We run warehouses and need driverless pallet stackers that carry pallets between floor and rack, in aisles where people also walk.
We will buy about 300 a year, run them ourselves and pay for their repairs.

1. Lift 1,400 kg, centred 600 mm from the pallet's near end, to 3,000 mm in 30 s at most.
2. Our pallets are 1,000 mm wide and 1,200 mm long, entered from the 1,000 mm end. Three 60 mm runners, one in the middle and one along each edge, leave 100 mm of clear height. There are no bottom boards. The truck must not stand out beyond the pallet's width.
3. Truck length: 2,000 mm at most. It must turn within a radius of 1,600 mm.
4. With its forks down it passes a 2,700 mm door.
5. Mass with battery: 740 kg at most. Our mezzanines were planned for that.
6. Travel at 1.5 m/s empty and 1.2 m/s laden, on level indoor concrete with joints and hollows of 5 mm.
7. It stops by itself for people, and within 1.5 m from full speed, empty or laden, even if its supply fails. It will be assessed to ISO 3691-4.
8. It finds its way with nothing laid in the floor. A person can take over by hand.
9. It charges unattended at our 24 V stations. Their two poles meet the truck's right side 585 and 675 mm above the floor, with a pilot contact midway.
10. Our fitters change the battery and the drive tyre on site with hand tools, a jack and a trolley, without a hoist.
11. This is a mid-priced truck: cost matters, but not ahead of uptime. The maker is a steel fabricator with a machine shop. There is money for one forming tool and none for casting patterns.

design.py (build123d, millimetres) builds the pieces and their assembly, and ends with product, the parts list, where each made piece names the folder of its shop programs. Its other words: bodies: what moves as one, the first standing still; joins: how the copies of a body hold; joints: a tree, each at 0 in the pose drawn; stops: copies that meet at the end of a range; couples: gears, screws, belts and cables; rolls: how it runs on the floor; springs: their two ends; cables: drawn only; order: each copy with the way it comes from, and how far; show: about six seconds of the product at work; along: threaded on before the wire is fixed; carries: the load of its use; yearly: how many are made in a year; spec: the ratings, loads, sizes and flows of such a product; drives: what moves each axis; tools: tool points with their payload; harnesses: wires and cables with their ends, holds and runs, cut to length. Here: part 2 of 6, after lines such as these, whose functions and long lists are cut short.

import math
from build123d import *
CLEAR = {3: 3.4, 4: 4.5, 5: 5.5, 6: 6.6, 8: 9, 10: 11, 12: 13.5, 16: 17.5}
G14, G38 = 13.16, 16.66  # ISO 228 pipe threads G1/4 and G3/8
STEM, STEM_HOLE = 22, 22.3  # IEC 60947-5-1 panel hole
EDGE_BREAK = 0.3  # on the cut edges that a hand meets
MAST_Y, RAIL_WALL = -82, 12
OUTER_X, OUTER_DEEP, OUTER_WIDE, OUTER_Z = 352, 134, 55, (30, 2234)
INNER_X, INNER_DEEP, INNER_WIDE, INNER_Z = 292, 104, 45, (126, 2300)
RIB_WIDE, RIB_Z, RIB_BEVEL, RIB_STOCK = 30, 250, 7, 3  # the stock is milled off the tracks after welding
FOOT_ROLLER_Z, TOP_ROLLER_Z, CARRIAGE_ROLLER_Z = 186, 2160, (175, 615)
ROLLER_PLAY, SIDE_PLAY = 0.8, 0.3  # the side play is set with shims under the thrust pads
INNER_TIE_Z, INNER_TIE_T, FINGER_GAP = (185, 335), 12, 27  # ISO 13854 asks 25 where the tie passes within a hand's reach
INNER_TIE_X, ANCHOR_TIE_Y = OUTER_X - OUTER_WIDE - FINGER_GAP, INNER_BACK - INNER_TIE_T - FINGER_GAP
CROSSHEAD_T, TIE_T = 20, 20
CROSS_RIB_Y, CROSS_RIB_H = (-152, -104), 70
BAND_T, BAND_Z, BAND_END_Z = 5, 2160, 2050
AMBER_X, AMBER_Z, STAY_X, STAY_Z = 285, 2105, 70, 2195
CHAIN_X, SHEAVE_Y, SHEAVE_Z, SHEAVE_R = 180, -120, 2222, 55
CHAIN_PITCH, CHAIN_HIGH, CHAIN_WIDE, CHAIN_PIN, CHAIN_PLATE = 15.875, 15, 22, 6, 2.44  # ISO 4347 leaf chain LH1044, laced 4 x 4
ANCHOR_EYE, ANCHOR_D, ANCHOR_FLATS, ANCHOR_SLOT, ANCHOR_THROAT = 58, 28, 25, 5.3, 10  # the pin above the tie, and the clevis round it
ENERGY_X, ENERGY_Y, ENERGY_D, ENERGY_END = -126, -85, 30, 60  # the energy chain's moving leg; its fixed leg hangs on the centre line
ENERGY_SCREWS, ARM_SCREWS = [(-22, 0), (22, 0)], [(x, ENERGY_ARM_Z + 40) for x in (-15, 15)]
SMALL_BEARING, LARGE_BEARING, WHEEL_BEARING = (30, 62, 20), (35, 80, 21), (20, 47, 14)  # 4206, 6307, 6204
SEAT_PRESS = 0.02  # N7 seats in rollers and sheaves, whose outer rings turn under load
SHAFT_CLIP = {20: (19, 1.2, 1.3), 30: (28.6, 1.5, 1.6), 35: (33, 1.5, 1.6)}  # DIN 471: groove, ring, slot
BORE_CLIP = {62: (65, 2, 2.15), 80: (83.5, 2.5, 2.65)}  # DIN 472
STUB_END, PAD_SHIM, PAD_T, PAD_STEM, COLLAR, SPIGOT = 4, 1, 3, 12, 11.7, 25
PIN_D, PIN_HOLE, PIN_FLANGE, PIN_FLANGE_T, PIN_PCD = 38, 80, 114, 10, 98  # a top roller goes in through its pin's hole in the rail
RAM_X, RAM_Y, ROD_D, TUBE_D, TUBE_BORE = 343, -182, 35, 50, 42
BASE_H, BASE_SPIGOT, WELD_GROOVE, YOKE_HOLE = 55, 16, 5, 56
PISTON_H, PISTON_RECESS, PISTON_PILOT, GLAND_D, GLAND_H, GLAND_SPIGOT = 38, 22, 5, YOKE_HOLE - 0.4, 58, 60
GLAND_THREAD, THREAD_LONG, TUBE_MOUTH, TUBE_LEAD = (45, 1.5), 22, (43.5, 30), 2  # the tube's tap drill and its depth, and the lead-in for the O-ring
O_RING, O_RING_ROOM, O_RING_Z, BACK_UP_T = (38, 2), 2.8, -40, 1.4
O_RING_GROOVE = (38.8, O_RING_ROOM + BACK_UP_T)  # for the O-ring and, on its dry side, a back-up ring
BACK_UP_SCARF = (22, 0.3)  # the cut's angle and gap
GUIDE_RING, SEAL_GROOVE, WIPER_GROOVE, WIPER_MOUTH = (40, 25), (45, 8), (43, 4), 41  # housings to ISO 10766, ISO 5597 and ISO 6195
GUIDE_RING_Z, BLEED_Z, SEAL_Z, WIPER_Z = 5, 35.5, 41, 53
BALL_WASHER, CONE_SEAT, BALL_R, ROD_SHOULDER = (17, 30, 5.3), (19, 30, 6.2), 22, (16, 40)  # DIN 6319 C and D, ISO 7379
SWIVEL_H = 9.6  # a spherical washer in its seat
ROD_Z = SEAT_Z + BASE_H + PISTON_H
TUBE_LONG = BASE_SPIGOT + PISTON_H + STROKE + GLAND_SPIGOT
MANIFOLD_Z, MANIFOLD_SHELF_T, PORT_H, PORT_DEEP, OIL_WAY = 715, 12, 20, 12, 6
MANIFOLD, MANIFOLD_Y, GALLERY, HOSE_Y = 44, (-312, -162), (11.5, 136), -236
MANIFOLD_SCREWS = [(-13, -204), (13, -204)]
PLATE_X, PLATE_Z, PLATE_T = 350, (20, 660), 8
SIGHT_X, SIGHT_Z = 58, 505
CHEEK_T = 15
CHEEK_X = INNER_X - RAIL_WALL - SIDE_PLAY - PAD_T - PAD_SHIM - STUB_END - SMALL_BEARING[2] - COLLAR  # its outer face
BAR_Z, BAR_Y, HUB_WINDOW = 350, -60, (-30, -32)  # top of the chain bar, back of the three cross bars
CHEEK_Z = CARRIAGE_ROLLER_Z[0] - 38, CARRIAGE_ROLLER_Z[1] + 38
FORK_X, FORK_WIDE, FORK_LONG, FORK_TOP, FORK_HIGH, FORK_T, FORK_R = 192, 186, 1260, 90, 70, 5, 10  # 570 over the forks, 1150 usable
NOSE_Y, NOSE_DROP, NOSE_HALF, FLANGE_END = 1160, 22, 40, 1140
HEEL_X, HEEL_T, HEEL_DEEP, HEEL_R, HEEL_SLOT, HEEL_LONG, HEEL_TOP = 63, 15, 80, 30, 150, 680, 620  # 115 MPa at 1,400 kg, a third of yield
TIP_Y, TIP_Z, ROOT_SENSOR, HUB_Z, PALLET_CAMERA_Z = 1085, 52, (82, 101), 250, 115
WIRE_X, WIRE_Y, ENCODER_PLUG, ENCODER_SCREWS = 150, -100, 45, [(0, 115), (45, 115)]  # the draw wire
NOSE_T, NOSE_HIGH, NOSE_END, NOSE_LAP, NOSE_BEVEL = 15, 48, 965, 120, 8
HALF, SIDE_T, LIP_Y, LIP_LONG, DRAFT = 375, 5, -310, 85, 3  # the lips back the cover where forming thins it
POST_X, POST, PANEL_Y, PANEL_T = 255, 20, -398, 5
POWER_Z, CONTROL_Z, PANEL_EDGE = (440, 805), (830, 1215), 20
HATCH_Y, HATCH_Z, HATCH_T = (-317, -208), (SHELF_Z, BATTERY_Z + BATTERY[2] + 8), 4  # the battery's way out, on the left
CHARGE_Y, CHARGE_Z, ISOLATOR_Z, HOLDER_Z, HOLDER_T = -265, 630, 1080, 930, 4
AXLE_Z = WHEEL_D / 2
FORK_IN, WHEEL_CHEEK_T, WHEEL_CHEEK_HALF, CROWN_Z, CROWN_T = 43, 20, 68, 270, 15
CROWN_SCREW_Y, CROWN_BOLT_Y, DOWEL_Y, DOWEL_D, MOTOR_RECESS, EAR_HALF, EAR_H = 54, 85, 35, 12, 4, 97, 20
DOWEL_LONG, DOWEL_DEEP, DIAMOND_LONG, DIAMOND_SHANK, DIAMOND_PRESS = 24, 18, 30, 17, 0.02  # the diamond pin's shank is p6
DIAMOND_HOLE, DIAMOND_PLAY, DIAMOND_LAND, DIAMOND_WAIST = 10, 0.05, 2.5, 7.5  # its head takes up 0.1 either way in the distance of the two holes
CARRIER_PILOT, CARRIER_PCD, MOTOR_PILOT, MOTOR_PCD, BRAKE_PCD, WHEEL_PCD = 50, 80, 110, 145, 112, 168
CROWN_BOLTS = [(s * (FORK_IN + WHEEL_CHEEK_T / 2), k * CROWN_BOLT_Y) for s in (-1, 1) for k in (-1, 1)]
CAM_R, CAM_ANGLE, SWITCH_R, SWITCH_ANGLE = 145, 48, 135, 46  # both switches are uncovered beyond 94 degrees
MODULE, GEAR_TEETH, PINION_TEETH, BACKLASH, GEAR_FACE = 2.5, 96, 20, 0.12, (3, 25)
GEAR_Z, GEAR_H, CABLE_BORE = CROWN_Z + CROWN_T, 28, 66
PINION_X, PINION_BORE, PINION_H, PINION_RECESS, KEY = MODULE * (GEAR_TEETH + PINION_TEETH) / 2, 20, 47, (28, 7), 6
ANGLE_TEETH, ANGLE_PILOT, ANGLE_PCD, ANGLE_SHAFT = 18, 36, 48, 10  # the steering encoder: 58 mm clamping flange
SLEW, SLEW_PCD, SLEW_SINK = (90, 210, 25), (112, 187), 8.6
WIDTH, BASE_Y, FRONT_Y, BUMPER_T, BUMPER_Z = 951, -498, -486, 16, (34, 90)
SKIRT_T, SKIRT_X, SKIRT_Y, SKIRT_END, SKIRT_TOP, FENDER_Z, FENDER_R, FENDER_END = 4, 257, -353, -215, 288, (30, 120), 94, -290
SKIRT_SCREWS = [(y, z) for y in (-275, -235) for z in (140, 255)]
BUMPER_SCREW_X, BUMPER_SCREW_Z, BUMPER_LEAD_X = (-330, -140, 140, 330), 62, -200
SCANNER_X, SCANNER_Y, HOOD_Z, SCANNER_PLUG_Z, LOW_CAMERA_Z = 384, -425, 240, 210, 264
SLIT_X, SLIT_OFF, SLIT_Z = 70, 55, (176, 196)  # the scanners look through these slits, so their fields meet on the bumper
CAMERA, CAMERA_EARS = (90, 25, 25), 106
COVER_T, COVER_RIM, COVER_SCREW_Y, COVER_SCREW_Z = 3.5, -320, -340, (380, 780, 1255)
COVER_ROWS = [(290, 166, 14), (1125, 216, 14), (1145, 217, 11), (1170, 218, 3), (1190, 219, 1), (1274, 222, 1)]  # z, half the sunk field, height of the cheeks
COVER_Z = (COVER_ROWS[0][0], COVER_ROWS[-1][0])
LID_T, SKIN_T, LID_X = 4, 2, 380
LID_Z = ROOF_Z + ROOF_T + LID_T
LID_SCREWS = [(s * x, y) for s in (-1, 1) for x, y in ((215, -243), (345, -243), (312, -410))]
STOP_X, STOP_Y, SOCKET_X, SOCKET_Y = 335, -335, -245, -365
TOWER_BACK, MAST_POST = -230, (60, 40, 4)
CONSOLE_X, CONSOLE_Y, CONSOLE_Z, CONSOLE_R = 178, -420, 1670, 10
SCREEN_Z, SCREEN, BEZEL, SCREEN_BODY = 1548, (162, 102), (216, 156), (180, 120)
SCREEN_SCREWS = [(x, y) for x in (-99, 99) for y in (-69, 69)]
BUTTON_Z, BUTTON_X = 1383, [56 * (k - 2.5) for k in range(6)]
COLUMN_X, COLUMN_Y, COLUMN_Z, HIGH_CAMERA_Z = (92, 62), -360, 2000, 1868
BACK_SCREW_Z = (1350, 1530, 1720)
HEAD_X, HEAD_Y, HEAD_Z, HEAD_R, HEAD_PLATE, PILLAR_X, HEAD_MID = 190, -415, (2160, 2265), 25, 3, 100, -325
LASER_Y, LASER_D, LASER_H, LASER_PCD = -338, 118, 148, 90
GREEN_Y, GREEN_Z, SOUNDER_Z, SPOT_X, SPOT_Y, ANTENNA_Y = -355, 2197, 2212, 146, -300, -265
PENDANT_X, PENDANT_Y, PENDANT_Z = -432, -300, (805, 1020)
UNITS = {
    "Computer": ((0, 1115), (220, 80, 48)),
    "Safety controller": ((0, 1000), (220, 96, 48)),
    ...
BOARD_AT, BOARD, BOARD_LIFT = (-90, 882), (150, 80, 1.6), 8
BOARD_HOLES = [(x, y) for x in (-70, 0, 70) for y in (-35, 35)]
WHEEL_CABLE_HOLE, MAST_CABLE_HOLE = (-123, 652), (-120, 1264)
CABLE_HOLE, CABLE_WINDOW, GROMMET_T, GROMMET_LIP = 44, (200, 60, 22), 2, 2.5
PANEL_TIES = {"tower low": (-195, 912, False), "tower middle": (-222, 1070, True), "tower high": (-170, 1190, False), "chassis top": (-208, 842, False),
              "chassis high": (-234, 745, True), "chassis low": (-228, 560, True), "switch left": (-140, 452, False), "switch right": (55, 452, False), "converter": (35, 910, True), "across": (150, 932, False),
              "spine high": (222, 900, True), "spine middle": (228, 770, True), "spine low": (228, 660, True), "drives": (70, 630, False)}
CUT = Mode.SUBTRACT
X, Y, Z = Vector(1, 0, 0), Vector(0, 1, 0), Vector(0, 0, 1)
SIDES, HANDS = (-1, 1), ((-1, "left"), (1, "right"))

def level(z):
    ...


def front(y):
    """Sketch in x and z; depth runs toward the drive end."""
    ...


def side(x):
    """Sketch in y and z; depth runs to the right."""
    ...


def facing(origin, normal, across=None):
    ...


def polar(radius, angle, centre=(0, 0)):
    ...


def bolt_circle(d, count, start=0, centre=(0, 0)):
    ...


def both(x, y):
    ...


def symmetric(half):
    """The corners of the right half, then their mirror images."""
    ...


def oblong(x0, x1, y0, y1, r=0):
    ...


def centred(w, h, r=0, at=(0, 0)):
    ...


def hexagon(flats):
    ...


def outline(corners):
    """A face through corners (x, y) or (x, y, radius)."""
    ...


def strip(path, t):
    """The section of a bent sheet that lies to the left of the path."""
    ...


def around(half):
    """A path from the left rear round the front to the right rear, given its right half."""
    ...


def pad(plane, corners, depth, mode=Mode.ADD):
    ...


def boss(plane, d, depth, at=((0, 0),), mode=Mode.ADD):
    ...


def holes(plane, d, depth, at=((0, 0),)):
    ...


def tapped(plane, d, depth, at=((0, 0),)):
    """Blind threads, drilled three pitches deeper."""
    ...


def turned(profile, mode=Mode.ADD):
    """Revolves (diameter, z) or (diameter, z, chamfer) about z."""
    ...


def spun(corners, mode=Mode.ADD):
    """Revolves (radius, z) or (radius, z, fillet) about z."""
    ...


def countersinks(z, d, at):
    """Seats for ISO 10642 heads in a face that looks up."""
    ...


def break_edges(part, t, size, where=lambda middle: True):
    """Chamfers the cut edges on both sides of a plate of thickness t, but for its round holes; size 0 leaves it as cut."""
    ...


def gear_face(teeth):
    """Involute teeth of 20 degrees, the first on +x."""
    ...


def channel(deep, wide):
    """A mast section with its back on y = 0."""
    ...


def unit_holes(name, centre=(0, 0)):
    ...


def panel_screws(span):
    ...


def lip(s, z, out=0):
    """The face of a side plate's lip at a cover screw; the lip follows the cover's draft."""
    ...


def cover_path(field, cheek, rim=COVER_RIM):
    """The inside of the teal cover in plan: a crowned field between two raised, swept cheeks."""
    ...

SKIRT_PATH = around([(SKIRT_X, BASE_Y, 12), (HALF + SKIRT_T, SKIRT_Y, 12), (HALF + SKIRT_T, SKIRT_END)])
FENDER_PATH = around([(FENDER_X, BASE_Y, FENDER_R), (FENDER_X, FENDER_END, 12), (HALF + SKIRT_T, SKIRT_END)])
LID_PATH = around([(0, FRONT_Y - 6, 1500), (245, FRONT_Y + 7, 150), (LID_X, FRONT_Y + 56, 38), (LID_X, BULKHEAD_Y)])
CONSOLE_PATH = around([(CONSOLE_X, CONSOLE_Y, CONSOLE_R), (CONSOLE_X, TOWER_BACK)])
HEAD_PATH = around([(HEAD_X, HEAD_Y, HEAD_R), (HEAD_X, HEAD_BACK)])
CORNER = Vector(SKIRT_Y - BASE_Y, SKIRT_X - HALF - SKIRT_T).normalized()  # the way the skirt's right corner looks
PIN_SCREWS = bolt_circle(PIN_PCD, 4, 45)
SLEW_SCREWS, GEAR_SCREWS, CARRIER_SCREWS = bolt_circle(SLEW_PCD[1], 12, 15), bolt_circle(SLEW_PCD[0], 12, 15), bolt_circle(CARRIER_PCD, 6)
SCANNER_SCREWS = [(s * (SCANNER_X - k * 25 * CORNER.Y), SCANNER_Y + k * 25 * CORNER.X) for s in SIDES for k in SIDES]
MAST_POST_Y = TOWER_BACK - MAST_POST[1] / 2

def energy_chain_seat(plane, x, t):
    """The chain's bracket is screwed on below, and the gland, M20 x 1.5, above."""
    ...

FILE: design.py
# ---- Inner mast, rollers and sheaves


def make_inner_rail():
    with BuildPart() as rail:
        pad(Plane.XY, channel(INNER_DEEP, INNER_WIDE), INNER_Z[1] - INNER_Z[0])
        holes(front(0), SPIGOT, -RAIL_WALL, [(0, FOOT_ROLLER_Z - INNER_Z[0])])
    return rail.part


def make_rail_rib():
    """The bar is welded through an even K groove, from both sides in turn. The rail is then straightened, and its two tracks
    are milled in one set-up to 80 +0.1, parallel to the channel."""
    inner = RIB_BEVEL - RIB_STOCK
    with BuildPart() as rib:
        pad(side(0), [(0, inner), (inner, 0), (RIB_WIDE, 0), (RIB_WIDE, RAIL_WALL), (RIB_BEVEL, RAIL_WALL), (0, RAIL_WALL - RIB_BEVEL)], INNER_Z[1] - RIB_Z)
    return rib.part


def make_inner_tie(edge=EDGE_BREAK):
    high, x = INNER_TIE_Z[1] - INNER_TIE_Z[0], INNER_TIE_X
    with BuildPart() as tie:
        pad(Plane.XY, symmetric([(110, 42, 40), (165, 0, 40), (x, 0, 6), (x, high, 6)]), INNER_TIE_T)
        break_edges(tie.part, INNER_TIE_T, edge)
    return tie.part


def make_crosshead(edge=EDGE_BREAK):
    x, near = RAM_X + 27, MAST_Y + INNER_DEEP / 2 + 6
    with BuildPart() as head:
        pad(Plane.XY, symmetric([(230, -178, 30), (300, RAM_Y - 28, 30), (x, RAM_Y - 28, 20), (x, -130, 20), (INNER_X + RIB_WIDE + 8, near, 10), (235, near, 10), (200, -62, 20)]), CROSSHEAD_T)
        holes(Plane.XY, 22, CROSSHEAD_T, both(RAM_X, RAM_Y))  # each rod finds its own line, and its screw has room to tilt
        break_edges(head.part, CROSSHEAD_T, edge)
    return head.part


def make_crosshead_rib(edge=EDGE_BREAK):
    """Two of them carry the rams' thrust across to the sheaves."""
    x = RAM_X - 8
    with BuildPart() as rib:
        pad(Plane.XY, symmetric([(x, 0), (x, 25, 8), (x - 70, CROSS_RIB_H, 40)]), INNER_TIE_T)
        break_edges(rib.part, INNER_TIE_T, edge)
    return rib.part


def make_sheave_lug():
    with BuildPart() as lug:
        pad(Plane.XY, symmetric([(40, -40, 30), (48, INNER_Z[1] - SHEAVE_Z)]), TIE_T)
        holes(Plane.XY, SPIGOT, TIE_T)
    return lug.part


def journal(bearing):
    """From the shoulder at z = 0: bearing seat, circlip groove, and the hole for a thrust pad."""
    d, wide = bearing[0] + 0.01, bearing[2]
    groove, _, slot = SHAFT_CLIP[bearing[0]]
    end = wide + STUB_END
    return [(d, 0), (d, wide), (groove, wide), (groove, wide + slot), (d, wide + slot), (d, end, 0.8), (PAD_STEM, end), (PAD_STEM, end - 12), (0, end - 12)]


def make_roller_stub():
    with BuildPart() as stub:
        turned([(0, -COLLAR - 9), (SPIGOT - 0.2, -COLLAR - 9, 1), (SPIGOT - 0.2, -COLLAR), (PIN_D, -COLLAR), (PIN_D, 0, 0.5), *journal(SMALL_BEARING)])
    return stub.part


FOOT_COLLAR = OUTER_X - RAIL_WALL - SIDE_PLAY - PAD_T - PAD_SHIM - STUB_END - LARGE_BEARING[2] - INNER_X
PIN_REACH = COLLAR + TIE_T


def make_foot_stub():
    """Its spigot fills the rail's web and is dressed flush after welding: the carriage's lower thrust pad runs over it."""
    back = -FOOT_COLLAR - RAIL_WALL
    with BuildPart() as stub:
        turned([(0, back), (SPIGOT - 0.2, back, 0.5), (SPIGOT - 0.2, -FOOT_COLLAR), (46, -FOOT_COLLAR), (46, 0, 0.5), *journal(LARGE_BEARING)])
    return stub.part


def make_flange_pin():
    """Its roller is pressed on and clipped on the bench; the spigot fills the hole that the roller came in by."""
    back, step, spigot = -PIN_REACH - PIN_FLANGE_T, RAIL_WALL - PIN_REACH, PIN_HOLE - 0.1
    with BuildPart() as pin:
        turned([(0, back), (PIN_FLANGE, back, 1), (PIN_FLANGE, -PIN_REACH, 0.5), (spigot, -PIN_REACH), (spigot, step, 1), (PIN_D, step), (PIN_D, 0, 0.5), *journal(SMALL_BEARING)])
        holes(level(back), CLEAR[8], PIN_FLANGE_T, PIN_SCREWS)
    return pin.part


def housing(bearing, z0, z1):
    """A roller's bore from z1 down to z0: circlip groove, bearing seat and shoulder."""
    _, d, wide = bearing
    groove, _, slot = BORE_CLIP[d]
    seat = d - SEAT_PRESS
    return [(seat, z1, 0.5), (seat, wide + slot), (groove, wide + slot), (groove, wide), (seat, wide), (seat, 0), (d - 6, 0), (d - 6, z0)]


GUIDE_D, FOOT_D = (deep - 2 * RAIL_WALL - ROLLER_PLAY for deep in (INNER_DEEP, OUTER_DEEP))


def make_guide_roller():
    with BuildPart() as roller:
        turned([(GUIDE_D, -3, 2), (GUIDE_D, 25, 2), *housing(SMALL_BEARING, -3, 25)])
    return roller.part


def make_foot_roller():
    with BuildPart() as roller:
        turned([(FOOT_D, -3, 2), (FOOT_D, 27, 2), *housing(LARGE_BEARING, -3, 27)])
    return roller.part


def make_sheave():
    """Its flanges run closer under the crosshead than the chain is high, so a slack chain stays on."""
    tread, rim, groove, wide, middle = 2 * SHEAVE_R - CHAIN_HIGH, 2 * SHEAVE_R + 22, CHAIN_WIDE + 3, 34, SMALL_BEARING[2] / 2
    z0, z1, g0, g1 = middle - wide / 2, middle + wide / 2, middle - groove / 2, middle + groove / 2
    with BuildPart() as sheave:
        turned([(rim, z0, 1), (rim, g0), (tread, g0), (tread, g1), (rim, g1), (rim, z1, 1), *housing(SMALL_BEARING, z0, z1)])
    return sheave.part


def make_thrust_pad():
    """Pressed into a reamed hole; the rail that it rubs on keeps it there."""
    with BuildPart() as button:
        turned([(0, -10), (PAD_STEM + 0.1, -10, 0.8), (PAD_STEM + 0.1, 0), (24, 0), (24, PAD_T, 1), (0, PAD_T)])
    return button.part


def make_chain_anchor():
    """An M16 stud with an ISO 4347 clevis: three fingers round the chain's two pairs of inner plates; z = 0 is the top of its tie."""
    top = ANCHOR_EYE + 8
    with BuildPart() as anchor:
        turned([(0, -50), (16, -50, 1.5), (16, 24), (13, 24), (13, 29), (ANCHOR_D, 29, 1), (ANCHOR_D, top, 1), (0, top)])
        for s in SIDES:
            pad(level(ANCHOR_EYE - ANCHOR_THROAT), centred(ANCHOR_SLOT, 2 * ANCHOR_D, 0, (s * 2 * CHAIN_PLATE, 0)), 20, CUT)
            pad(level(ANCHOR_EYE - ANCHOR_THROAT), oblong(s * ANCHOR_FLATS / 2, s * ANCHOR_D, -15, 15), 20, CUT)
        holes(side(-15), CHAIN_PIN, 30, [(0, ANCHOR_EYE)])
    return anchor.part


# ---- Rams


def make_ram_base():
    """Its spigot centres the tube and backs their groove, which is welded through the whole wall; the bead passes the yoke."""
    shoulder = BASE_H - BASE_SPIGOT
    with BuildPart() as base:
        turned([(0, -40), (16, -40, 1.5), (16, -5), (13, -5), (13, 0), (TUBE_D, 0, 1), (TUBE_D, shoulder - WELD_GROOVE), (TUBE_BORE + 1, shoulder),
                (TUBE_BORE - 0.1, shoulder), (TUBE_BORE - 0.1, BASE_H, 1), (OIL_WAY, BASE_H), (OIL_WAY, 16), (0, 16)])
        port = facing((MANIFOLD / 2, 0, PORT_H), X)
        holes(port, 22, 5)  # spot face
        tapped(port, G14, -PORT_DEEP)
        holes(port, OIL_WAY, -MANIFOLD / 2)
    return base.part


TUBE_THREAD = THREAD_LONG + 3


def make_ram_tube():
    """One length of cylinder tube, honed to H8, with its top on z = 0. It is tapped there for the gland, so no weld lies on the piston's way."""
    d, (mouth, deep) = GLAND_THREAD[0], TUBE_MOUTH
    with BuildPart() as tube:
        turned([(TUBE_BORE, -TUBE_LONG), (TUBE_D, -TUBE_LONG), (TUBE_D, 0), (d, 0), (d, -TUBE_THREAD), (mouth, -TUBE_THREAD), (mouth, -deep), (TUBE_BORE, -deep - TUBE_LEAD)])
    return tube.part


def ring_groove(land, low, floor, wide):
    """The corners of a groove in a turned profile, from its top down."""
    return [(land, low + wide), (floor, low + wide), (floor, low), (land, low)]


def make_ram_gland():
    """Its spigot is the stop tube, and seals in the honed bore below the thread; its head centres the ram in the yoke.

    The iron stays 0.2 off the rod, which runs in a guide ring on the oil's side of the seal.
    """
    d, spigot, thread, relief = ROD_D + 0.4, TUBE_BORE - 0.06, GLAND_THREAD[0], GLAND_THREAD[0] - 2.4
    with BuildPart() as gland:
        turned([(spigot, -GLAND_SPIGOT, 0.5), *reversed(ring_groove(spigot, O_RING_Z - O_RING_ROOM / 2, *O_RING_GROOVE)), (spigot, -THREAD_LONG), (thread, -THREAD_LONG, 1),
                (thread, -3), (relief, -3), (relief, 0), (GLAND_D, 0, 1), (GLAND_D, GLAND_H, 3), (WIPER_MOUTH, GLAND_H), *ring_groove(WIPER_MOUTH, WIPER_Z, *WIPER_GROOVE)[:3],
                (d, WIPER_Z, 0.3), *ring_groove(d, SEAL_Z, *SEAL_GROOVE), *ring_groove(d, GUIDE_RING_Z, *GUIDE_RING), (d, -GLAND_SPIGOT, 0.3)])
        holes(side(0), 6, GLAND_D / 2, [(0, BLEED_Z)])
        for s in SIDES:  # for a pin spanner
            holes(facing((0, s * GLAND_D / 2, BLEED_Z), Y * s), 5, -4)
    return gland.part


PISTON_FLATS, CROSS_HOLE_Z = 38, 6


def make_ram_piston():
    """Centred on the rod by its pilot, it guides the rod and stops it at both ends; oil passes its cross hole and its two flats."""
    floor = PISTON_H - PISTON_PILOT
    with BuildPart() as piston:
        turned([(20, 0), (TUBE_BORE - 0.2, 0, 1), (TUBE_BORE - 0.2, PISTON_H, 0.5), (ROD_D, PISTON_H, 0.3), (ROD_D, floor),
                (CLEAR[12], floor), (CLEAR[12], PISTON_RECESS), (20, PISTON_RECESS)])
        holes(front(TUBE_BORE / 2), OIL_WAY, TUBE_BORE, [(0, CROSS_HOLE_Z)])
        for s in SIDES:
            pad(Plane.XY, oblong(-15, 15, s * PISTON_FLATS / 2, s * 25), PISTON_H, CUT)
    return piston.part


def make_ram_rod():
    """A fitting cone screwed into its top leads it through the seals. Free to tilt at both ends, it would buckle at four times its load."""
    long = INNER_Z[1] - SWIVEL_H - ROD_Z + PISTON_PILOT
    with BuildPart() as rod:
        boss(Plane.XY, ROD_D, long)
        tapped(Plane.XY, 12, 24)
        tapped(level(long), 12, -24)
    return rod.part


def make_oil_manifold():
    (y0, y1), z = MANIFOLD_Y, PORT_H
    with BuildPart() as block:
        pad(Plane.XY, oblong(-MANIFOLD / 2, MANIFOLD / 2, y0, y1), 2 * z)
        for port in (facing((-MANIFOLD / 2, RAM_Y, z), -X), facing((MANIFOLD / 2, RAM_Y, z), X), facing((0, y0, z), -Y)):
            tapped(port, G14, -PORT_DEEP)
        holes(side(-MANIFOLD / 2), OIL_WAY + 2, MANIFOLD, [(RAM_Y, z)])
        holes(front(y0), GALLERY[0], -GALLERY[1], [(0, z)])
        holes(Plane.XY, CLEAR[6], 2 * z, MANIFOLD_SCREWS)
    return block.part


# ---- Carriage and forks

TIP_CABLE_X = FORK_X - HEEL_X - HEEL_T - 4


def make_carriage_plate(edge=EDGE_BREAK):
    low, high = PLATE_Z
    roof = FORK_TOP - FORK_T
    with BuildPart() as plate:
        pad(Plane.XY, symmetric([(FORK_X - HEEL_X, low), (FORK_X - HEEL_X, roof, 16), (FORK_X + HEEL_X, roof, 16), (FORK_X + HEEL_X, low),
                                 (FORK_X + FORK_WIDE / 2 + 10, low), (PLATE_X, low + 25, 10), (PLATE_X, high, 25)]), PLATE_T)
        for at in both(SIGHT_X, SIGHT_Z):
            pad(Plane.XY, centred(24, 56, 12, at), PLATE_T, CUT)
        for at in both(TIP_CABLE_X, TIP_Z):
            pad(Plane.XY, centred(10, 22, 5, at), PLATE_T, CUT)
        holes(Plane.XY, 18, PLATE_T, both(*ROOT_SENSOR))  # M18 x 1, level with the pallet's deck
        holes(Plane.XY, 4, PLATE_T, [(x, HUB_Z + z) for x, z in HUB_SCREWS])
        camera_window(Plane.XY, PALLET_CAMERA_Z, PLATE_T)
        break_edges(plate.part, PLATE_T, edge)
    return plate.part


def camera_window(plane, z, t):
    pad(plane, centred(CAMERA[0] + 1, CAMERA[1] + 1, 8, (0, z)), t, CUT)
    holes(plane, CLEAR[4], t, both(CAMERA_EARS / 2, z))


def make_carriage_cheek(edge=EDGE_BREAK):
    low, high = CHEEK_Z
    with BuildPart() as cheek:
        pad(Plane.XY, [(-PLATE_T, low), (-PLATE_T, high), (MAST_Y - 36, high, 30), (MAST_Y - 36, low, 30)], CHEEK_T)
        holes(Plane.XY, SPIGOT, CHEEK_T, [(MAST_Y, z) for z in CARRIAGE_ROLLER_Z])
        break_edges(cheek.part, CHEEK_T, edge)
    return cheek.part


BAR_X = CHEEK_X - CHEEK_T


def make_chain_bar(edge=EDGE_BREAK):
    with BuildPart() as bar:
        pad(Plane.XY, symmetric([(50, BAR_Y, 20), (95, -112, 20), (BAR_X, -112), (BAR_X, -PLATE_T)]), TIE_T)
        holes(Plane.XY, CLEAR[16], TIE_T, both(CHAIN_X, SHEAVE_Y + SHEAVE_R))
        holes(Plane.XY, 24, TIE_T, [HUB_WINDOW])
        holes(Plane.XY, 6, TIE_T, [(WIRE_X, WIRE_Y)])
        energy_chain_seat(Plane.XY, ENERGY_X, TIE_T)
        break_edges(bar.part, TIE_T, edge)
    return bar.part


def make_top_bar(edge=EDGE_BREAK):
    """Takes the heels' pull to the cheeks, in front of the chains."""
    with BuildPart() as bar:
        pad(Plane.XY, oblong(-BAR_X, BAR_X, -PLATE_T - 40, -PLATE_T), CHEEK_T)
        break_edges(bar.part, CHEEK_T, edge)
    return bar.part


def make_bottom_bar(edge=EDGE_BREAK):
    """Takes the heels' push to the cheeks; the sensors' cables pass its notch."""
    with BuildPart() as bar:
        pad(Plane.XY, symmetric([(BAR_X, BAR_Y), (BAR_X, -PLATE_T), (96, -PLATE_T), (96, -42, 12)]), CHEEK_T)
        break_edges(bar.part, CHEEK_T, edge)
    return bar.part


def nose_x(y):
    """Half the width of a fork's nose, which tapers from the channel's full width."""
    return FORK_WIDE / 2 - (FORK_WIDE / 2 - NOSE_HALF) * (y - FLANGE_END) / (FORK_LONG - FLANGE_END)


def make_fork(edge=EDGE_BREAK):
    """A folded channel that covers the leg; z = 0 is its top."""
    half, flat, r, slope = FORK_WIDE / 2, HEEL_X + HEEL_T, FORK_R + FORK_T, math.hypot(FORK_LONG - NOSE_Y, NOSE_DROP)
    with BuildPart() as fork:
        pad(side(-flat), strip([(FORK_LONG, -NOSE_DROP), (NOSE_Y, 0, r), (FLANGE_END, 0)], FORK_T), 2 * flat)
        nose = facing((0, NOSE_Y, 0), (0, NOSE_DROP, FORK_LONG - NOSE_Y))
        for s in SIDES:
            pad(nose, [(s * nose_x(NOSE_Y), 0), (s * half, slope), (s * NOSE_HALF, slope)], -FORK_T, CUT)
        pad(front(0), strip([(half, -FORK_HIGH), (half, 0, r), (-half, 0, r), (-half, -FORK_HIGH)], FORK_T), -FLANGE_END)
        pad(side(-half), [(NOSE_END, -FORK_HIGH), (FLANGE_END, -FORK_HIGH), (FLANGE_END, 14 - FORK_HIGH)], FORK_WIDE, CUT)
        for s in SIDES:  # the heel plates fill these slots, and are welded and ground flush
            pad(Plane.XY, oblong(s * (HEEL_X - 0.3), s * flat, 0, HEEL_SLOT + 0.3), -FORK_T, CUT)
        break_edges(fork.part, FORK_T, edge, lambda middle: HEEL_SLOT + FORK_T < middle.Y and abs(middle.Y - FLANGE_END) > 1)  # root, slots and the channel's end are welded
    return fork.part


NOSE_WAY = Vector(NOSE_HALF - FORK_WIDE / 2, FORK_LONG - FLANGE_END).normalized()


def make_nose_cheek():
    """Closes the channel's end, so that a pallet's block slides along it; x runs from the flange to the tip."""
    root, knee, tip = -FORK_T * NOSE_WAY.X, (NOSE_Y - FLANGE_END) / NOSE_WAY.Y, (FORK_LONG - FLANGE_END) / NOSE_WAY.Y
    under = -FORK_T * math.hypot(1, NOSE_DROP / (FORK_LONG - NOSE_Y))
    with BuildPart() as cheek:
        pad(Plane.XY, [(root, 14 - FORK_HIGH), (tip, -NOSE_DROP - 20, 8), (tip, under - NOSE_DROP), (knee, under), (12, under), (root, -FORK_R - FORK_T)], FORK_T)
    return cheek.part


def make_heel_plate(edge=EDGE_BREAK):
    """Its inside radius runs out into the fork's top, well before the slot's end."""
    low, under = FORK_TOP - FORK_HIGH, FORK_TOP - FORK_T
    with BuildPart() as heel:
        pad(Plane.XY, [(0, low), (HEEL_LONG / 2, low), (HEEL_LONG, under - 22, 6), (HEEL_LONG, under), (HEEL_SLOT, under), (HEEL_SLOT - FORK_T, FORK_TOP),
                       (HEEL_DEEP, FORK_TOP, HEEL_R), (HEEL_DEEP, 250, 100), (20, HEEL_TOP, 10), (0, HEEL_TOP)], HEEL_T)
        break_edges(heel.part, HEEL_T, edge)
    return heel.part


def make_tip_bracket():
    with BuildPart() as bracket:
        pad(Plane.XY, symmetric([(24, -17, 8), (50, FORK_TOP - FORK_T - TIP_Z)]), FORK_T)
        holes(Plane.XY, 18, FORK_T)  # M18 x 1
    return bracket.part


# ---- Wheel unit


def cheek_blank(stock=0, ears=False):
    """A wheel cheek as it is cut from plate, with stock on its seat and in its pilot; z = 0 looks toward the wheel."""
    half, top = WHEEL_CHEEK_HALF, CROWN_Z - AXLE_Z
    shoulder = [(half, top - EAR_H, 6), (EAR_HALF, top - EAR_H), (EAR_HALF, top + stock)] if ears else [(half, top + stock)]
    with BuildPart() as blank:
        pad(Plane.XY, symmetric([(half, -half, 16), *shoulder, (24, top + stock), (24, top - 42, 10)]), WHEEL_CHEEK_T)
        holes(Plane.XY, CARRIER_PILOT - 2 * stock, WHEEL_CHEEK_T)
    return blank.part


def make_motor_cheek():
    """The hub's floating seat, held by two bolts from below. It slides off with its motor, in the truck, and the wheel follows it."""
    with BuildPart() as cheek:
        add(cheek_blank(ears=True))
        holes(level(WHEEL_CHEEK_T), MOTOR_PILOT, -MOTOR_RECESS)
        holes(Plane.XY, 8, WHEEL_CHEEK_T, bolt_circle(MOTOR_PCD, 4, 45))
        holes(front(CROWN_Z - AXLE_Z), CLEAR[10], EAR_H, both(CROWN_BOLT_Y, WHEEL_CHEEK_T / 2))
    return cheek.part


def make_brake_cheek():
    """The hub's fixed seat: it takes the reducer's torque, and holds the hub while the wheel is changed."""
    top = front(CROWN_Z - AXLE_Z)
    with BuildPart() as cheek:
        add(cheek_blank())
        countersinks(WHEEL_CHEEK_T, 8, CARRIER_SCREWS)
        tapped(top, 10, 20, both(CROWN_SCREW_Y, WHEEL_CHEEK_T / 2))
        holes(top, DOWEL_D, DOWEL_DEEP, both(DOWEL_Y, WHEEL_CHEEK_T / 2))
        tapped(level(WHEEL_CHEEK_T), 6, -12, bolt_circle(BRAKE_PCD, 3, 30))
    return cheek.part


CROWN_SCREWS, CROWN_DOWELS = ([(FORK_IN + WHEEL_CHEEK_T / 2, s * y) for s in SIDES] for y in (CROWN_SCREW_Y, DOWEL_Y))
GEAR_PILOT = 76


def crown_blank():
    """The crown plate's outline; its sector works the limit switches and meets the stops."""
    corner = [polar(CAM_R, -90 + s * CAM_ANGLE) for s in (-1, 0, 1)]
    with BuildPart() as blank:
        with BuildSketch():
            with BuildLine():
                ThreePointArc(*corner)
                Polyline(corner[2], (0, 0), corner[0])
            make_face()
            RectangleRounded(140, 200, 15)
            Circle(GEAR_PILOT / 2 + 0.15, mode=CUT)
        extrude(amount=CROWN_T)
    return blank.part


def make_crown_plate():
    with BuildPart() as crown:
        add(crown_blank())
        holes(Plane.XY, CLEAR[10], CROWN_T, CROWN_BOLTS)
        holes(Plane.XY, DOWEL_D, CROWN_T, CROWN_DOWELS[:1])
        holes(Plane.XY, DIAMOND_HOLE, CROWN_T, CROWN_DOWELS[1:])
        countersinks(CROWN_T, 10, CROWN_SCREWS)
    return crown.part


def make_slewing_gear():
    z0, z1 = GEAR_FACE
    with BuildPart() as gear:
        with BuildSketch(level(z0)):
            add(gear_face(GEAR_TEETH))
            Circle(CABLE_BORE / 2, mode=CUT)
        extrude(amount=z1 - z0)
        turned([(CABLE_BORE, -4, 2), (GEAR_PILOT, -4, 0.5), (GEAR_PILOT, 0), (226, 0), (226, z1), (134, z1), (134, GEAR_H),
                (SLEW[0] - 0.04, GEAR_H), (SLEW[0] - 0.04, GEAR_H + 5, 1), (CABLE_BORE, GEAR_H + 5, 2)])
        holes(Plane.XY, CLEAR[8], GEAR_H, GEAR_SCREWS)
        holes(Plane.XY, 15, 9, GEAR_SCREWS)
        holes(Plane.XY, 10, z1, CROWN_BOLTS)
    return gear.part


PINION_FACE, SET_SCREW_Z, KEY_Z = 24, 35, 27


def make_steering_pinion():
    with BuildPart() as pinion:
        with BuildSketch():
            add(gear_face(PINION_TEETH))
            Circle(PINION_BORE / 2, mode=CUT)
        extrude(amount=PINION_FACE)
        turned([(PINION_BORE, PINION_FACE), (40, PINION_FACE), (40, PINION_H, 1), (PINION_BORE, PINION_H, 0.5)])
        pad(Plane.XY, oblong(0, PINION_BORE / 2 + 2.8, -KEY / 2, KEY / 2), PINION_H, CUT)  # DIN 6885 keyway
        holes(Plane.XY, *PINION_RECESS)
        holes(front(0), 6, 21, [(0, SET_SCREW_Z)])
    return pinion.part


ANGLE_PINION_Z, ANGLE_FACE, ANGLE_PINION_H, ANGLE_SET_Z = 298, 12, 36, 29


def make_encoder_pinion():
    with BuildPart() as pinion:
        with BuildSketch():
            add(gear_face(ANGLE_TEETH))
            Circle(ANGLE_SHAFT / 2, mode=CUT)
        extrude(amount=ANGLE_FACE)
        turned([(ANGLE_SHAFT, ANGLE_FACE), (30, ANGLE_FACE), (30, ANGLE_PINION_H, 1), (ANGLE_SHAFT, ANGLE_PINION_H, 0.5)])
        holes(front(0), 6, 16, [(0, ANGLE_SET_Z)])
    return pinion.part


# ---- Skirt


def make_fender(edge=EDGE_BREAK):
    with BuildPart() as fender:
        pad(level(FENDER_Z[0]), strip(FENDER_PATH, SKIRT_T), FENDER_Z[1] - SKIRT_T - FENDER_Z[0])
        holes(front(BASE_Y), CLEAR[5], -SKIRT_T, [(x, BUMPER_SCREW_Z) for x in BUMPER_SCREW_X])
        holes(front(BASE_Y), 18, -SKIRT_T, [(BUMPER_LEAD_X, BUMPER_SCREW_Z)])
        break_edges(fender.part, SKIRT_T, edge)
    return fender.part


def skirt_opening():
    """The inner edge of the skirt's shelves, from the right rear to the left rear."""
    return around([(SKIRT_X - 1, BASE_Y + 7), (HALF, SKIRT_Y + 3), (HALF, SKIRT_END)])[::-1]


def make_scanner_shelf(edge=EDGE_BREAK):
    with BuildPart() as shelf:
        pad(Plane.XY, [*FENDER_PATH, *skirt_opening()], SKIRT_T)
        holes(Plane.XY, CLEAR[5], SKIRT_T, SCANNER_SCREWS)
        break_edges(shelf.part, SKIRT_T, edge)
    return shelf.part


def scanner_plane(s, z):
    return facing((s * SCANNER_X, SCANNER_Y, z), (s * CORNER.X, CORNER.Y, 0))


def make_skirt(edge=EDGE_BREAK):
    with BuildPart() as skirt:
        pad(level(FENDER_Z[1]), strip(SKIRT_PATH, SKIRT_T), SKIRT_TOP - SKIRT_T - FENDER_Z[1])
        camera_window(front(BASE_Y), LOW_CAMERA_Z, -SKIRT_T)
        for s in SIDES:
            holes(side(s * HALF), CLEAR[8], s * SKIRT_T, SKIRT_SCREWS)
            holes(scanner_plane(s, SCANNER_PLUG_Z), 22, -70)
            pad(front(BASE_Y), oblong(s * SLIT_X, s * (SKIRT_X + 20), *SLIT_Z, 4), -20, CUT)
            pad(scanner_plane(s, 0), oblong(-s * SLIT_OFF, -s * 150, *SLIT_Z, 4), -60, CUT)
        break_edges(skirt.part, SKIRT_T, edge)
    return skirt.part


def make_skirt_cap(edge=EDGE_BREAK):
    with BuildPart() as cap:
        pad(Plane.XY, symmetric([(SKIRT_X + 2, BASE_Y, 20), (HALF + SKIRT_T, BASE_Y + 52, 34), (HALF + SKIRT_T, LIP_Y - 2), (HALF - 18, LIP_Y - 2), (HALF - 18, SKIRT_Y, 10),
                                 (SKIRT_X - 10, BASE_Y + 24, 10)]), SKIRT_T)
        break_edges(cap.part, SKIRT_T, edge)
    return cap.part

SCANNER_OFF = (Vector(SCANNER_X, SCANNER_Y) - Vector(SKIRT_X, BASE_Y)).dot(CORNER)


def make_scanner_hood():
    with BuildPart() as hood:
        pad(Plane.XY, symmetric([(47, -47, 46), (52, SCANNER_OFF)]), SKIRT_T)
    return hood.part


# ---- Covers


def cover_loft(section, rows=COVER_ROWS):
    loft([facing((0, z, 0), Y) * outline(section(field, cheek)) for z, field, cheek in rows], ruled=True)


COVER_SEATS = [Plane(Location(front(0)).inverse() * Location(lip(s, z, COVER_T + 1))) for s in SIDES for z in COVER_SCREW_Z]


def make_cover():
    """Drawn as it lies on its forming tool, face up."""
    with BuildPart() as cover:
        cover_loft(lambda field, cheek: strip(cover_path(field, cheek), -COVER_T))
        for seat in COVER_SEATS:
            holes(seat, 7, -COVER_T - 2)
    return cover.part


def make_lid(edge=EDGE_BREAK):
    with BuildPart() as lid:
        pad(Plane.XY, LID_PATH, LID_T)
        holes(Plane.XY, CLEAR[5], LID_T, LID_SCREWS)
        holes(Plane.XY, STEM_HOLE, LID_T, [*both(STOP_X, STOP_Y), (SOCKET_X, SOCKET_Y + 20)])
        pad(Plane.XY, centred(120, 60, 15, (0, -335)), LID_T, CUT)
        pad(Plane.XY, centred(44, 26, 8, (0, MAST_POST_Y)), LID_T, CUT)
        break_edges(lid.part, LID_T, edge)
    return lid.part


def make_lid_rim(edge=EDGE_BREAK):
    with BuildPart() as rim:
        pad(Plane.XY, strip(LID_PATH, SKIN_T), LID_Z - LID_T - COVER_Z[1] - 1)
        break_edges(rim.part, SKIN_T, edge)
    return rim.part


def make_console():
    face = front(CONSOLE_Y)
    with BuildPart() as console:
        pad(level(LID_Z), strip(CONSOLE_PATH, SKIN_T), CONSOLE_Z - SKIN_T - LID_Z)
        pad(face, centred(SCREEN_BODY[0] + 1, SCREEN_BODY[1] + 1, 3, (0, SCREEN_Z)), -SKIN_T, CUT)
        holes(face, CLEAR[4], -SKIN_T, [(x, SCREEN_Z + y) for x, y in SCREEN_SCREWS])
        holes(face, STEM_HOLE, -SKIN_T, [(x, BUTTON_Z) for x in BUTTON_X])
    return console.part


def post_notch():
    w, deep, _ = MAST_POST
    return [(w / 2, TOWER_BACK), (w / 2, TOWER_BACK - deep), (-w / 2, TOWER_BACK - deep), (-w / 2, TOWER_BACK)]


def make_console_top(edge=EDGE_BREAK):
    with BuildPart() as top:
        pad(Plane.XY, [*CONSOLE_PATH, *post_notch()], SKIN_T)
        pad(Plane.XY, centred(126, 60, 12, (0, -318)), SKIN_T, CUT)
        break_edges(top.part, SKIN_T, edge)
    return top.part


def make_column():
    """A tapered channel: the front with two sides folded back along slanted lines."""
    (x0, x1), high, deep, r = COLUMN_X, COLUMN_Z - CONSOLE_Z, TOWER_BACK - COLUMN_Y, 3 + SKIN_T
    up = Vector(x1 - x0, 0, high).normalized()
    with BuildPart() as column:
        pad(Plane(Vector(x0, 0, 0) - up * 20, Y.cross(up), up), strip([(-x0 - 20, 0), (0, 0, r), (0, deep)], SKIN_T), high + 60)
        pad(Plane.XY, oblong(0, x0 + 5, -1, deep + 1), high, Mode.INTERSECT)
        mirror(about=Plane.YZ)
        camera_window(front(0), HIGH_CAMERA_Z - CONSOLE_Z, -SKIN_T)
    return column.part


def make_column_cap():
    with BuildPart() as cap:
        pad(Plane.XY, [*around([(COLUMN_X[1], COLUMN_Y, 5), (COLUMN_X[1], TOWER_BACK)]), *post_notch()], SKIN_T)
    return cap.part


def make_back_cover():
    with BuildPart() as cover:
        pad(Plane.XY, symmetric([(CONSOLE_X, LID_Z + 1), (CONSOLE_X, CONSOLE_Z, 3), (COLUMN_X[0], CONSOLE_Z, 3), (COLUMN_X[1], COLUMN_Z, 3)]), SKIN_T)
        holes(Plane.XY, CLEAR[4], SKIN_T, [(0, z) for z in BACK_SCREW_Z])
    return cover.part


def make_sensor_post():
    w, deep, wall = MAST_POST
    with BuildPart() as post:
        pad(Plane.XY, centred(w, deep, 2 * wall), HEAD_Z[0] - LID_Z)
        pad(Plane.XY, centred(w - 2 * wall, deep - 2 * wall, wall), HEAD_Z[0] - LID_Z, CUT)
        holes(front(deep / 2), 4, wall, [(0, z - LID_Z) for z in BACK_SCREW_Z])
    return post.part


HEAD_ROOM = HEAD_Z[1] - HEAD_Z[0] - 2 * HEAD_PLATE


def make_head_floor(edge=EDGE_BREAK):
    with BuildPart() as floor:
        pad(Plane.XY, HEAD_PATH, HEAD_PLATE)
        pad(Plane.XY, centred(44, 24, 8, (0, MAST_POST_Y - 2)), HEAD_PLATE, CUT)
        holes(Plane.XY, 44, HEAD_PLATE, [(0, LASER_Y)])
        holes(Plane.XY, CLEAR[5], HEAD_PLATE, bolt_circle(LASER_PCD, 4, 45, (0, LASER_Y)))
        holes(Plane.XY, STEM_HOLE, HEAD_PLATE, both(SPOT_X, SPOT_Y))
        break_edges(floor.part, HEAD_PLATE, edge)
    return floor.part


def make_head_wall():
    with BuildPart() as wall:
        pad(level(HEAD_Z[0] + HEAD_PLATE), strip(HEAD_PATH, SKIN_T), HEAD_ROOM)
        holes(side(-HEAD_X), STEM_HOLE, 2 * HEAD_X, [(GREEN_Y, GREEN_Z)])
        holes(front(HEAD_Y), STEM_HOLE, -SKIN_T, [(0, SOUNDER_Z)])
    return wall.part


def make_head_back():
    x, low = HEAD_X - SKIN_T, HEAD_Z[0] + HEAD_PLATE
    with BuildPart() as back:
        pad(Plane.XY, oblong(-x, x, low, low + HEAD_ROOM), BAND_T)
        holes(Plane.XY, 5, BAND_T, both(STAY_X, STAY_Z))
        holes(Plane.XY, STEM_HOLE, BAND_T, [(30, STAY_Z)])
    return back.part


def make_head_pillar():
    with BuildPart() as pillar:
        boss(Plane.XY, 12, HEAD_ROOM)
        tapped(level(HEAD_ROOM), 5, -12)
    return pillar.part


def make_head_top(edge=EDGE_BREAK):
    with BuildPart() as top:
        pad(Plane.XY, HEAD_PATH, HEAD_PLATE)
        holes(Plane.XY, CLEAR[5], HEAD_PLATE, both(PILLAR_X, HEAD_MID))
        holes(Plane.XY, STEM_HOLE, HEAD_PLATE, [(0, HEAD_MID), (-55, ANTENNA_Y)])
        break_edges(top.part, HEAD_PLATE, edge)
    return top.part


def make_pendant_holder():
    with BuildPart() as holder:
        pad(level(-50), strip([(PENDANT_X + HALF + HATCH_T - 25, 0), (0, 0, 2 * HOLDER_T), (0, 58)], HOLDER_T), 100)
        holes(side(0), CLEAR[5], -HOLDER_T, [(40, s * 30) for s in SIDES])
    return holder.part


# ---- Panels and board


def panel(span):
    pad(Plane.XY, oblong(-POST_X - POST / 2, POST_X + POST / 2, *span, 6), PANEL_T)
    holes(Plane.XY, CLEAR[5], PANEL_T, panel_screws(span))
    holes(Plane.XY, 4, PANEL_T, [p for name, (at, _) in UNITS.items() if span[0] < at[1] < span[1] for p in unit_holes(name, at)])
    holes(Plane.XY, 5, PANEL_T, [(x + s * 6 * upward, z + s * 6 * (not upward)) for x, z, upward in PANEL_TIES.values() if span[0] < z < span[1] for s in SIDES])


def make_power_panel():
    with BuildPart() as plate:
        panel(POWER_Z)
        pad(Plane.XY, cable_window(at=WHEEL_CABLE_HOLE), PANEL_T, CUT)
    return plate.part


def make_control_panel():
    with BuildPart() as plate:
        panel(CONTROL_Z)
        holes(Plane.XY, 3, PANEL_T, [(BOARD_AT[0] + x, BOARD_AT[1] + y) for x, y in BOARD_HOLES])
    return plate.part


LINK_X, LINK_Z, PUMP_LINK_X, PUMP_LINK_Z = (70, 147), 750, (-135, -90), (750, 720)


def copper_link(studs):
    pad(Plane.XY, oblong(studs[0] - 11, studs[1] + 11, -11, 11, 4), 3)
    holes(Plane.XY, CLEAR[8], 3, [(x, 0) for x in studs])


def make_copper_link():
    with BuildPart() as link:
        copper_link(LINK_X)
    return link.part


def make_pump_link():
    with BuildPart() as link:
        copper_link(PUMP_LINK_X)
    return link.part


def make_io_board():
    with BuildPart() as board:
        pad(Plane.XY, centred(*BOARD[:2]), BOARD[2])
        holes(Plane.XY, 3.2, BOARD[2], BOARD_HOLES)
    return board.part


# ---- Standard parts

HEADS = {
    "ISO4762": {3: (5.5, 3), 4: (7, 4), 5: (8.5, 5), 6: (10, 6), 8: (13, 8), 10: (16, 10), 12: (18, 12), 16: (24, 16)},
    "ISO7380": {4: (7.6, 2.2), 5: (9.5, 2.75), 6: (10.5, 3.3), 8: (14, 4.4)},
}


def make_screw(name):
    standard, size = SCREWS[name].split(" M")
    d, long = (int(v) for v in size.split("x"))
    shank = [(0, -long), (d, -long, 0.1 * d)]
    with BuildPart() as screw:
        if standard == "ISO10642":
            high = 0
            turned([*shank, (d, -0.62 * d), (2.24 * d, 0), (0, 0)])
        elif standard == "ISO4017":
            turned([*shank, (d, 0), (0, 0)])
            pad(Plane.XY, hexagon(1.5 * d), 0.625 * d)
        elif standard == "ISO4026":
            high = 0
            turned([*shank, (d, 0), (0, 0)])
        else:
            head, high = HEADS[standard][d]
            crown = [(head, high, 0.1 * d)] if standard == "ISO4762" else [(head, 0.15 * high), (0.85 * head, 0.55 * high), (0.5 * head, high)]
            turned([*shank, (d, 0), (head, 0), *crown, (0, high)])
        if standard != "ISO4017":
            pad(level(high), hexagon((0.75 if standard == "ISO4762" else 0.55) * d), -0.4 * d, CUT)
    return screw.part


def make_nut(d, flats, high):
    with BuildPart() as nut:
        pad(Plane.XY, hexagon(flats), high)
        holes(Plane.XY, d, high)
    return nut.part


def make_ring(bore, d, high):
    with BuildPart() as ring:
        turned([(bore, 0), (d, 0), (d, high), (bore, high)])
    return ring.part


def make_inner_ring(bearing):
    bore, d, wide = bearing
    with BuildPart() as ring:
        turned([(bore, 0, 0.6), (bore + 0.32 * (d - bore), 0), (bore + 0.32 * (d - bore), wide), (bore, wide, 0.6)])
    return ring.part


def make_outer_ring(bearing):
    bore, d, wide = bearing
    seal, race = bore + 0.32 * (d - bore) + 0.1, d - 0.28 * (d - bore)
    with BuildPart() as ring:
        turned([(seal, 0.4), (race, 0.4), (race, 0), (d, 0, 0.6), (d, wide, 0.6), (race, wide), (race, wide - 0.4), (seal, wide - 0.4)])
    return ring.part


def make_shaft_circlip(d):
    groove, t, _ = SHAFT_CLIP[d]
    with BuildPart() as clip:
        boss(Plane.XY, groove + 5, t, [(0, 0.6)])
        boss(Plane.XY, 5, t, both(4, -groove / 2 - 1.4))
        holes(Plane.XY, groove, t)
        holes(Plane.XY, 1.8, t, both(4, -groove / 2 - 1.6))
        pad(Plane.XY, oblong(-2, 2, -d, 0), t, CUT)
    return clip.part


def make_bore_circlip(d):
    groove, t, _ = BORE_CLIP[d]
    with BuildPart() as clip:
        boss(Plane.XY, groove, t)
        holes(Plane.XY, groove - 9, t, [(0, -1)])
        boss(Plane.XY, 7, t, both(8, -groove / 2 + 5.5))
        holes(Plane.XY, 2.5, t, both(8, -groove / 2 + 6))
        pad(Plane.XY, oblong(-5, 5, -d, 0), t, CUT)
    return clip.part


def make_key():
    with BuildPart() as key:
        pad(side(PINION_BORE / 2 - 3.5), centred(KEY, 32, KEY / 2, (0, KEY_Z)), KEY)
    return key.part


def make_crown_dowel():
    with BuildPart() as dowel:
        turned([(0, 0), (DOWEL_D, 0, 0.6), (DOWEL_D, DOWEL_LONG, 0.6), (0, DOWEL_LONG)])
    return dowel.part


def make_crown_diamond_pin():
    """Pressed in with its two lands square to the line to the round dowel, so that it only clocks the crown plate, which covers its shoulder."""
    shank, head = DOWEL_D + DIAMOND_PRESS, DIAMOND_HOLE - DIAMOND_PLAY
    land = math.sqrt(head ** 2 - DIAMOND_LAND ** 2) / 2
    relief = symmetric([(0, DIAMOND_WAIST / 2), (land, DIAMOND_LAND / 2), (DOWEL_D, DIAMOND_LAND / 2), (DOWEL_D, DOWEL_D)])
    with BuildPart() as pin:
        turned([(0, 0), (shank, 0, 0.6), (shank, DIAMOND_SHANK), (head, DIAMOND_SHANK), (head, DIAMOND_LONG, 0.6), (0, DIAMOND_LONG)])
        for s in SIDES:
            pad(level(DIAMOND_SHANK), [(x, s * y) for x, y in relief], DIAMOND_LONG - DIAMOND_SHANK, CUT)
    return pin.part


def make_rod_seal():
    """Drawn with its lips free: they press on rod and gland."""
    with BuildPart() as seal:
        turned([(ROD_D - 0.8, 1), (36, 0), (38, 0), (40, 3), (42, 0), (44, 0), (45.8, 1), (44.6, 7), (ROD_D + 0.4, 7)])
    return seal.part


def make_rod_wiper():
    """Its lip stands out of the gland, and sheds the dust that it takes off the rod."""
    d, wide = WIPER_GROOVE
    with BuildPart() as wiper:
        turned([(ROD_D + 1, 0), (d, 0), (d, wide), (WIPER_MOUTH, wide), (WIPER_MOUTH, wide + 1), (ROD_D + 1, 7), (ROD_D - 1, 7), (ROD_D + 1, wide)])
    return wiper.part


def make_guide_ring():
    """Oil and air pass its cut on their way to the seal and the bleed plug."""
    d, wide = GUIDE_RING
    with BuildPart() as ring:
        turned([(ROD_D + 0.06, 0.1), (d, 0.1), (d, wide - 0.1), (ROD_D + 0.06, wide - 0.1)])
        pad(Plane.XY, oblong(0, d, -1, 1), wide, CUT)
    return ring.part


def ball_rise(d):
    """Height of the spherical washer's face over its flat, at one diameter."""
    return BALL_WASHER[2] + math.sqrt(BALL_R ** 2 - d ** 2 / 4) - math.sqrt(BALL_R ** 2 - BALL_WASHER[0] ** 2 / 4)


def make_spherical_washer():
    bore, d, high = BALL_WASHER
    with BuildPart() as washer:
        turned([(bore, 0), (d, 0), (d, high), (bore, high)])
        with Locations((0, 0, ball_rise(0) - BALL_R)):
            Sphere(BALL_R, mode=Mode.INTERSECT)
    return washer.part


def make_conical_seat():
    """Greased. Its cone of 120 degrees touches the washer's sphere, so the crosshead may tilt on the rod as the mast bends."""
    (bore, d, high), slope = CONE_SEAT, math.tan(math.radians(30))
    touch = SWIVEL_H - ball_rise(BALL_R)
    with BuildPart() as seat:
        turned([(bore, 0), (d, 0), (d, high), (BALL_R + 2 * (high - touch) / slope, high), (bore, touch - slope * (BALL_R - bore) / 2)])
    return seat.part


def make_rod_screw():
    """Its shoulder is tightened on the rod, and leaves the crosshead 0.8 of play between the two swivels."""
    d, long = ROD_SHOULDER
    with BuildPart() as screw:
        turned([(0, -long - 18), (12, -long - 18, 1), (12, -long), (d, -long), (d, 0), (24, 0), (24, 11, 1), (0, 11)])
        pad(level(11), hexagon(8), -6, CUT)
    return screw.part


def make_gland_o_ring():
    bore, cord = O_RING
    with BuildPart() as ring:
        Torus((bore + cord) / 2, cord / 2)
    return ring.part


def make_gland_back_up_ring():
    """Closes the gap between gland and tube behind the O-ring. Its scarf cut lets it spring over the spigot."""
    angle, gap = BACK_UP_SCARF
    with BuildPart() as ring:
        turned([(O_RING_GROOVE[0], 0), (TUBE_BORE, 0), (TUBE_BORE, BACK_UP_T), (O_RING_GROOVE[0], BACK_UP_T)])
        with Locations(Pos(TUBE_BORE / 2, 0, BACK_UP_T / 2) * Rot(angle, 0, 0)):
            Box(10, 10, gap, mode=CUT)
    return ring.part


def make_bleed_plug():
    with BuildPart() as plug:
        turned([(0, -8), (6, -8, 0.6), (6, 0), (0, 0)])
        pad(Plane.XY, hexagon(3), -3, CUT)
    return plug.part


def make_grommet(hole, t):
    with BuildPart() as grommet:
        bore, rim = hole - 2 * GROMMET_T, hole + 2 * GROMMET_LIP
        turned([(bore, -GROMMET_T, 1), (rim, -GROMMET_T, 1), (rim, 0), (hole, 0), (hole, t), (rim, t), (rim, t + GROMMET_T, 1), (bore, t + GROMMET_T, 1)])
    return grommet.part


def cable_window(grow=0, at=(0, 0)):
    wide, high, r = CABLE_WINDOW
    return centred(wide + 2 * grow, high + 2 * grow, r + grow, at)


def make_window_grommet():
    with BuildPart() as grommet:
        for z in (-GROMMET_T, PANEL_T):
            pad(level(z), cable_window(GROMMET_LIP), GROMMET_T)
        pad(Plane.XY, cable_window(), PANEL_T)
        pad(level(-GROMMET_T), cable_window(-GROMMET_T), PANEL_T + 2 * GROMMET_T, CUT)
    return grommet.part


def make_cable_gland():
    with BuildPart() as gland:
        spun([(3, -9), (10, -9), (10, 9), (12.5, 9), (12.5, 28, 5), (3, 28)])
        pad(Plane.XY, hexagon(24), 5)
        holes(Plane.XY, 6, 5)
    return gland.part


def make_energy_chain_end():
    """The bracket and first links of the energy chain; the rest is drawn as a cable, without its mass."""
    half, pitch = ENERGY_D / 2, ENERGY_END / 3
    with BuildPart() as chain:
        pad(Plane.XY, centred(ENERGY_D + 26, ENERGY_D, 2), 3)
        holes(Plane.XY, 20.5, 3)
        holes(Plane.XY, CLEAR[5], 3, ENERGY_SCREWS)
        for s in SIDES:
            pad(front(s * half), oblong(-half + 1, half - 1, 0, ENERGY_END, 2), s * 2)
            for k in (1, 2):
                pad(front(half), centred(3, 10, 1, (s * (half - 1.5), (k + 0.5) * pitch)), ENERGY_D)
        holes(front(half), 6, ENERGY_D, [(0, k * pitch) for k in (1, 2)])
    return chain.part
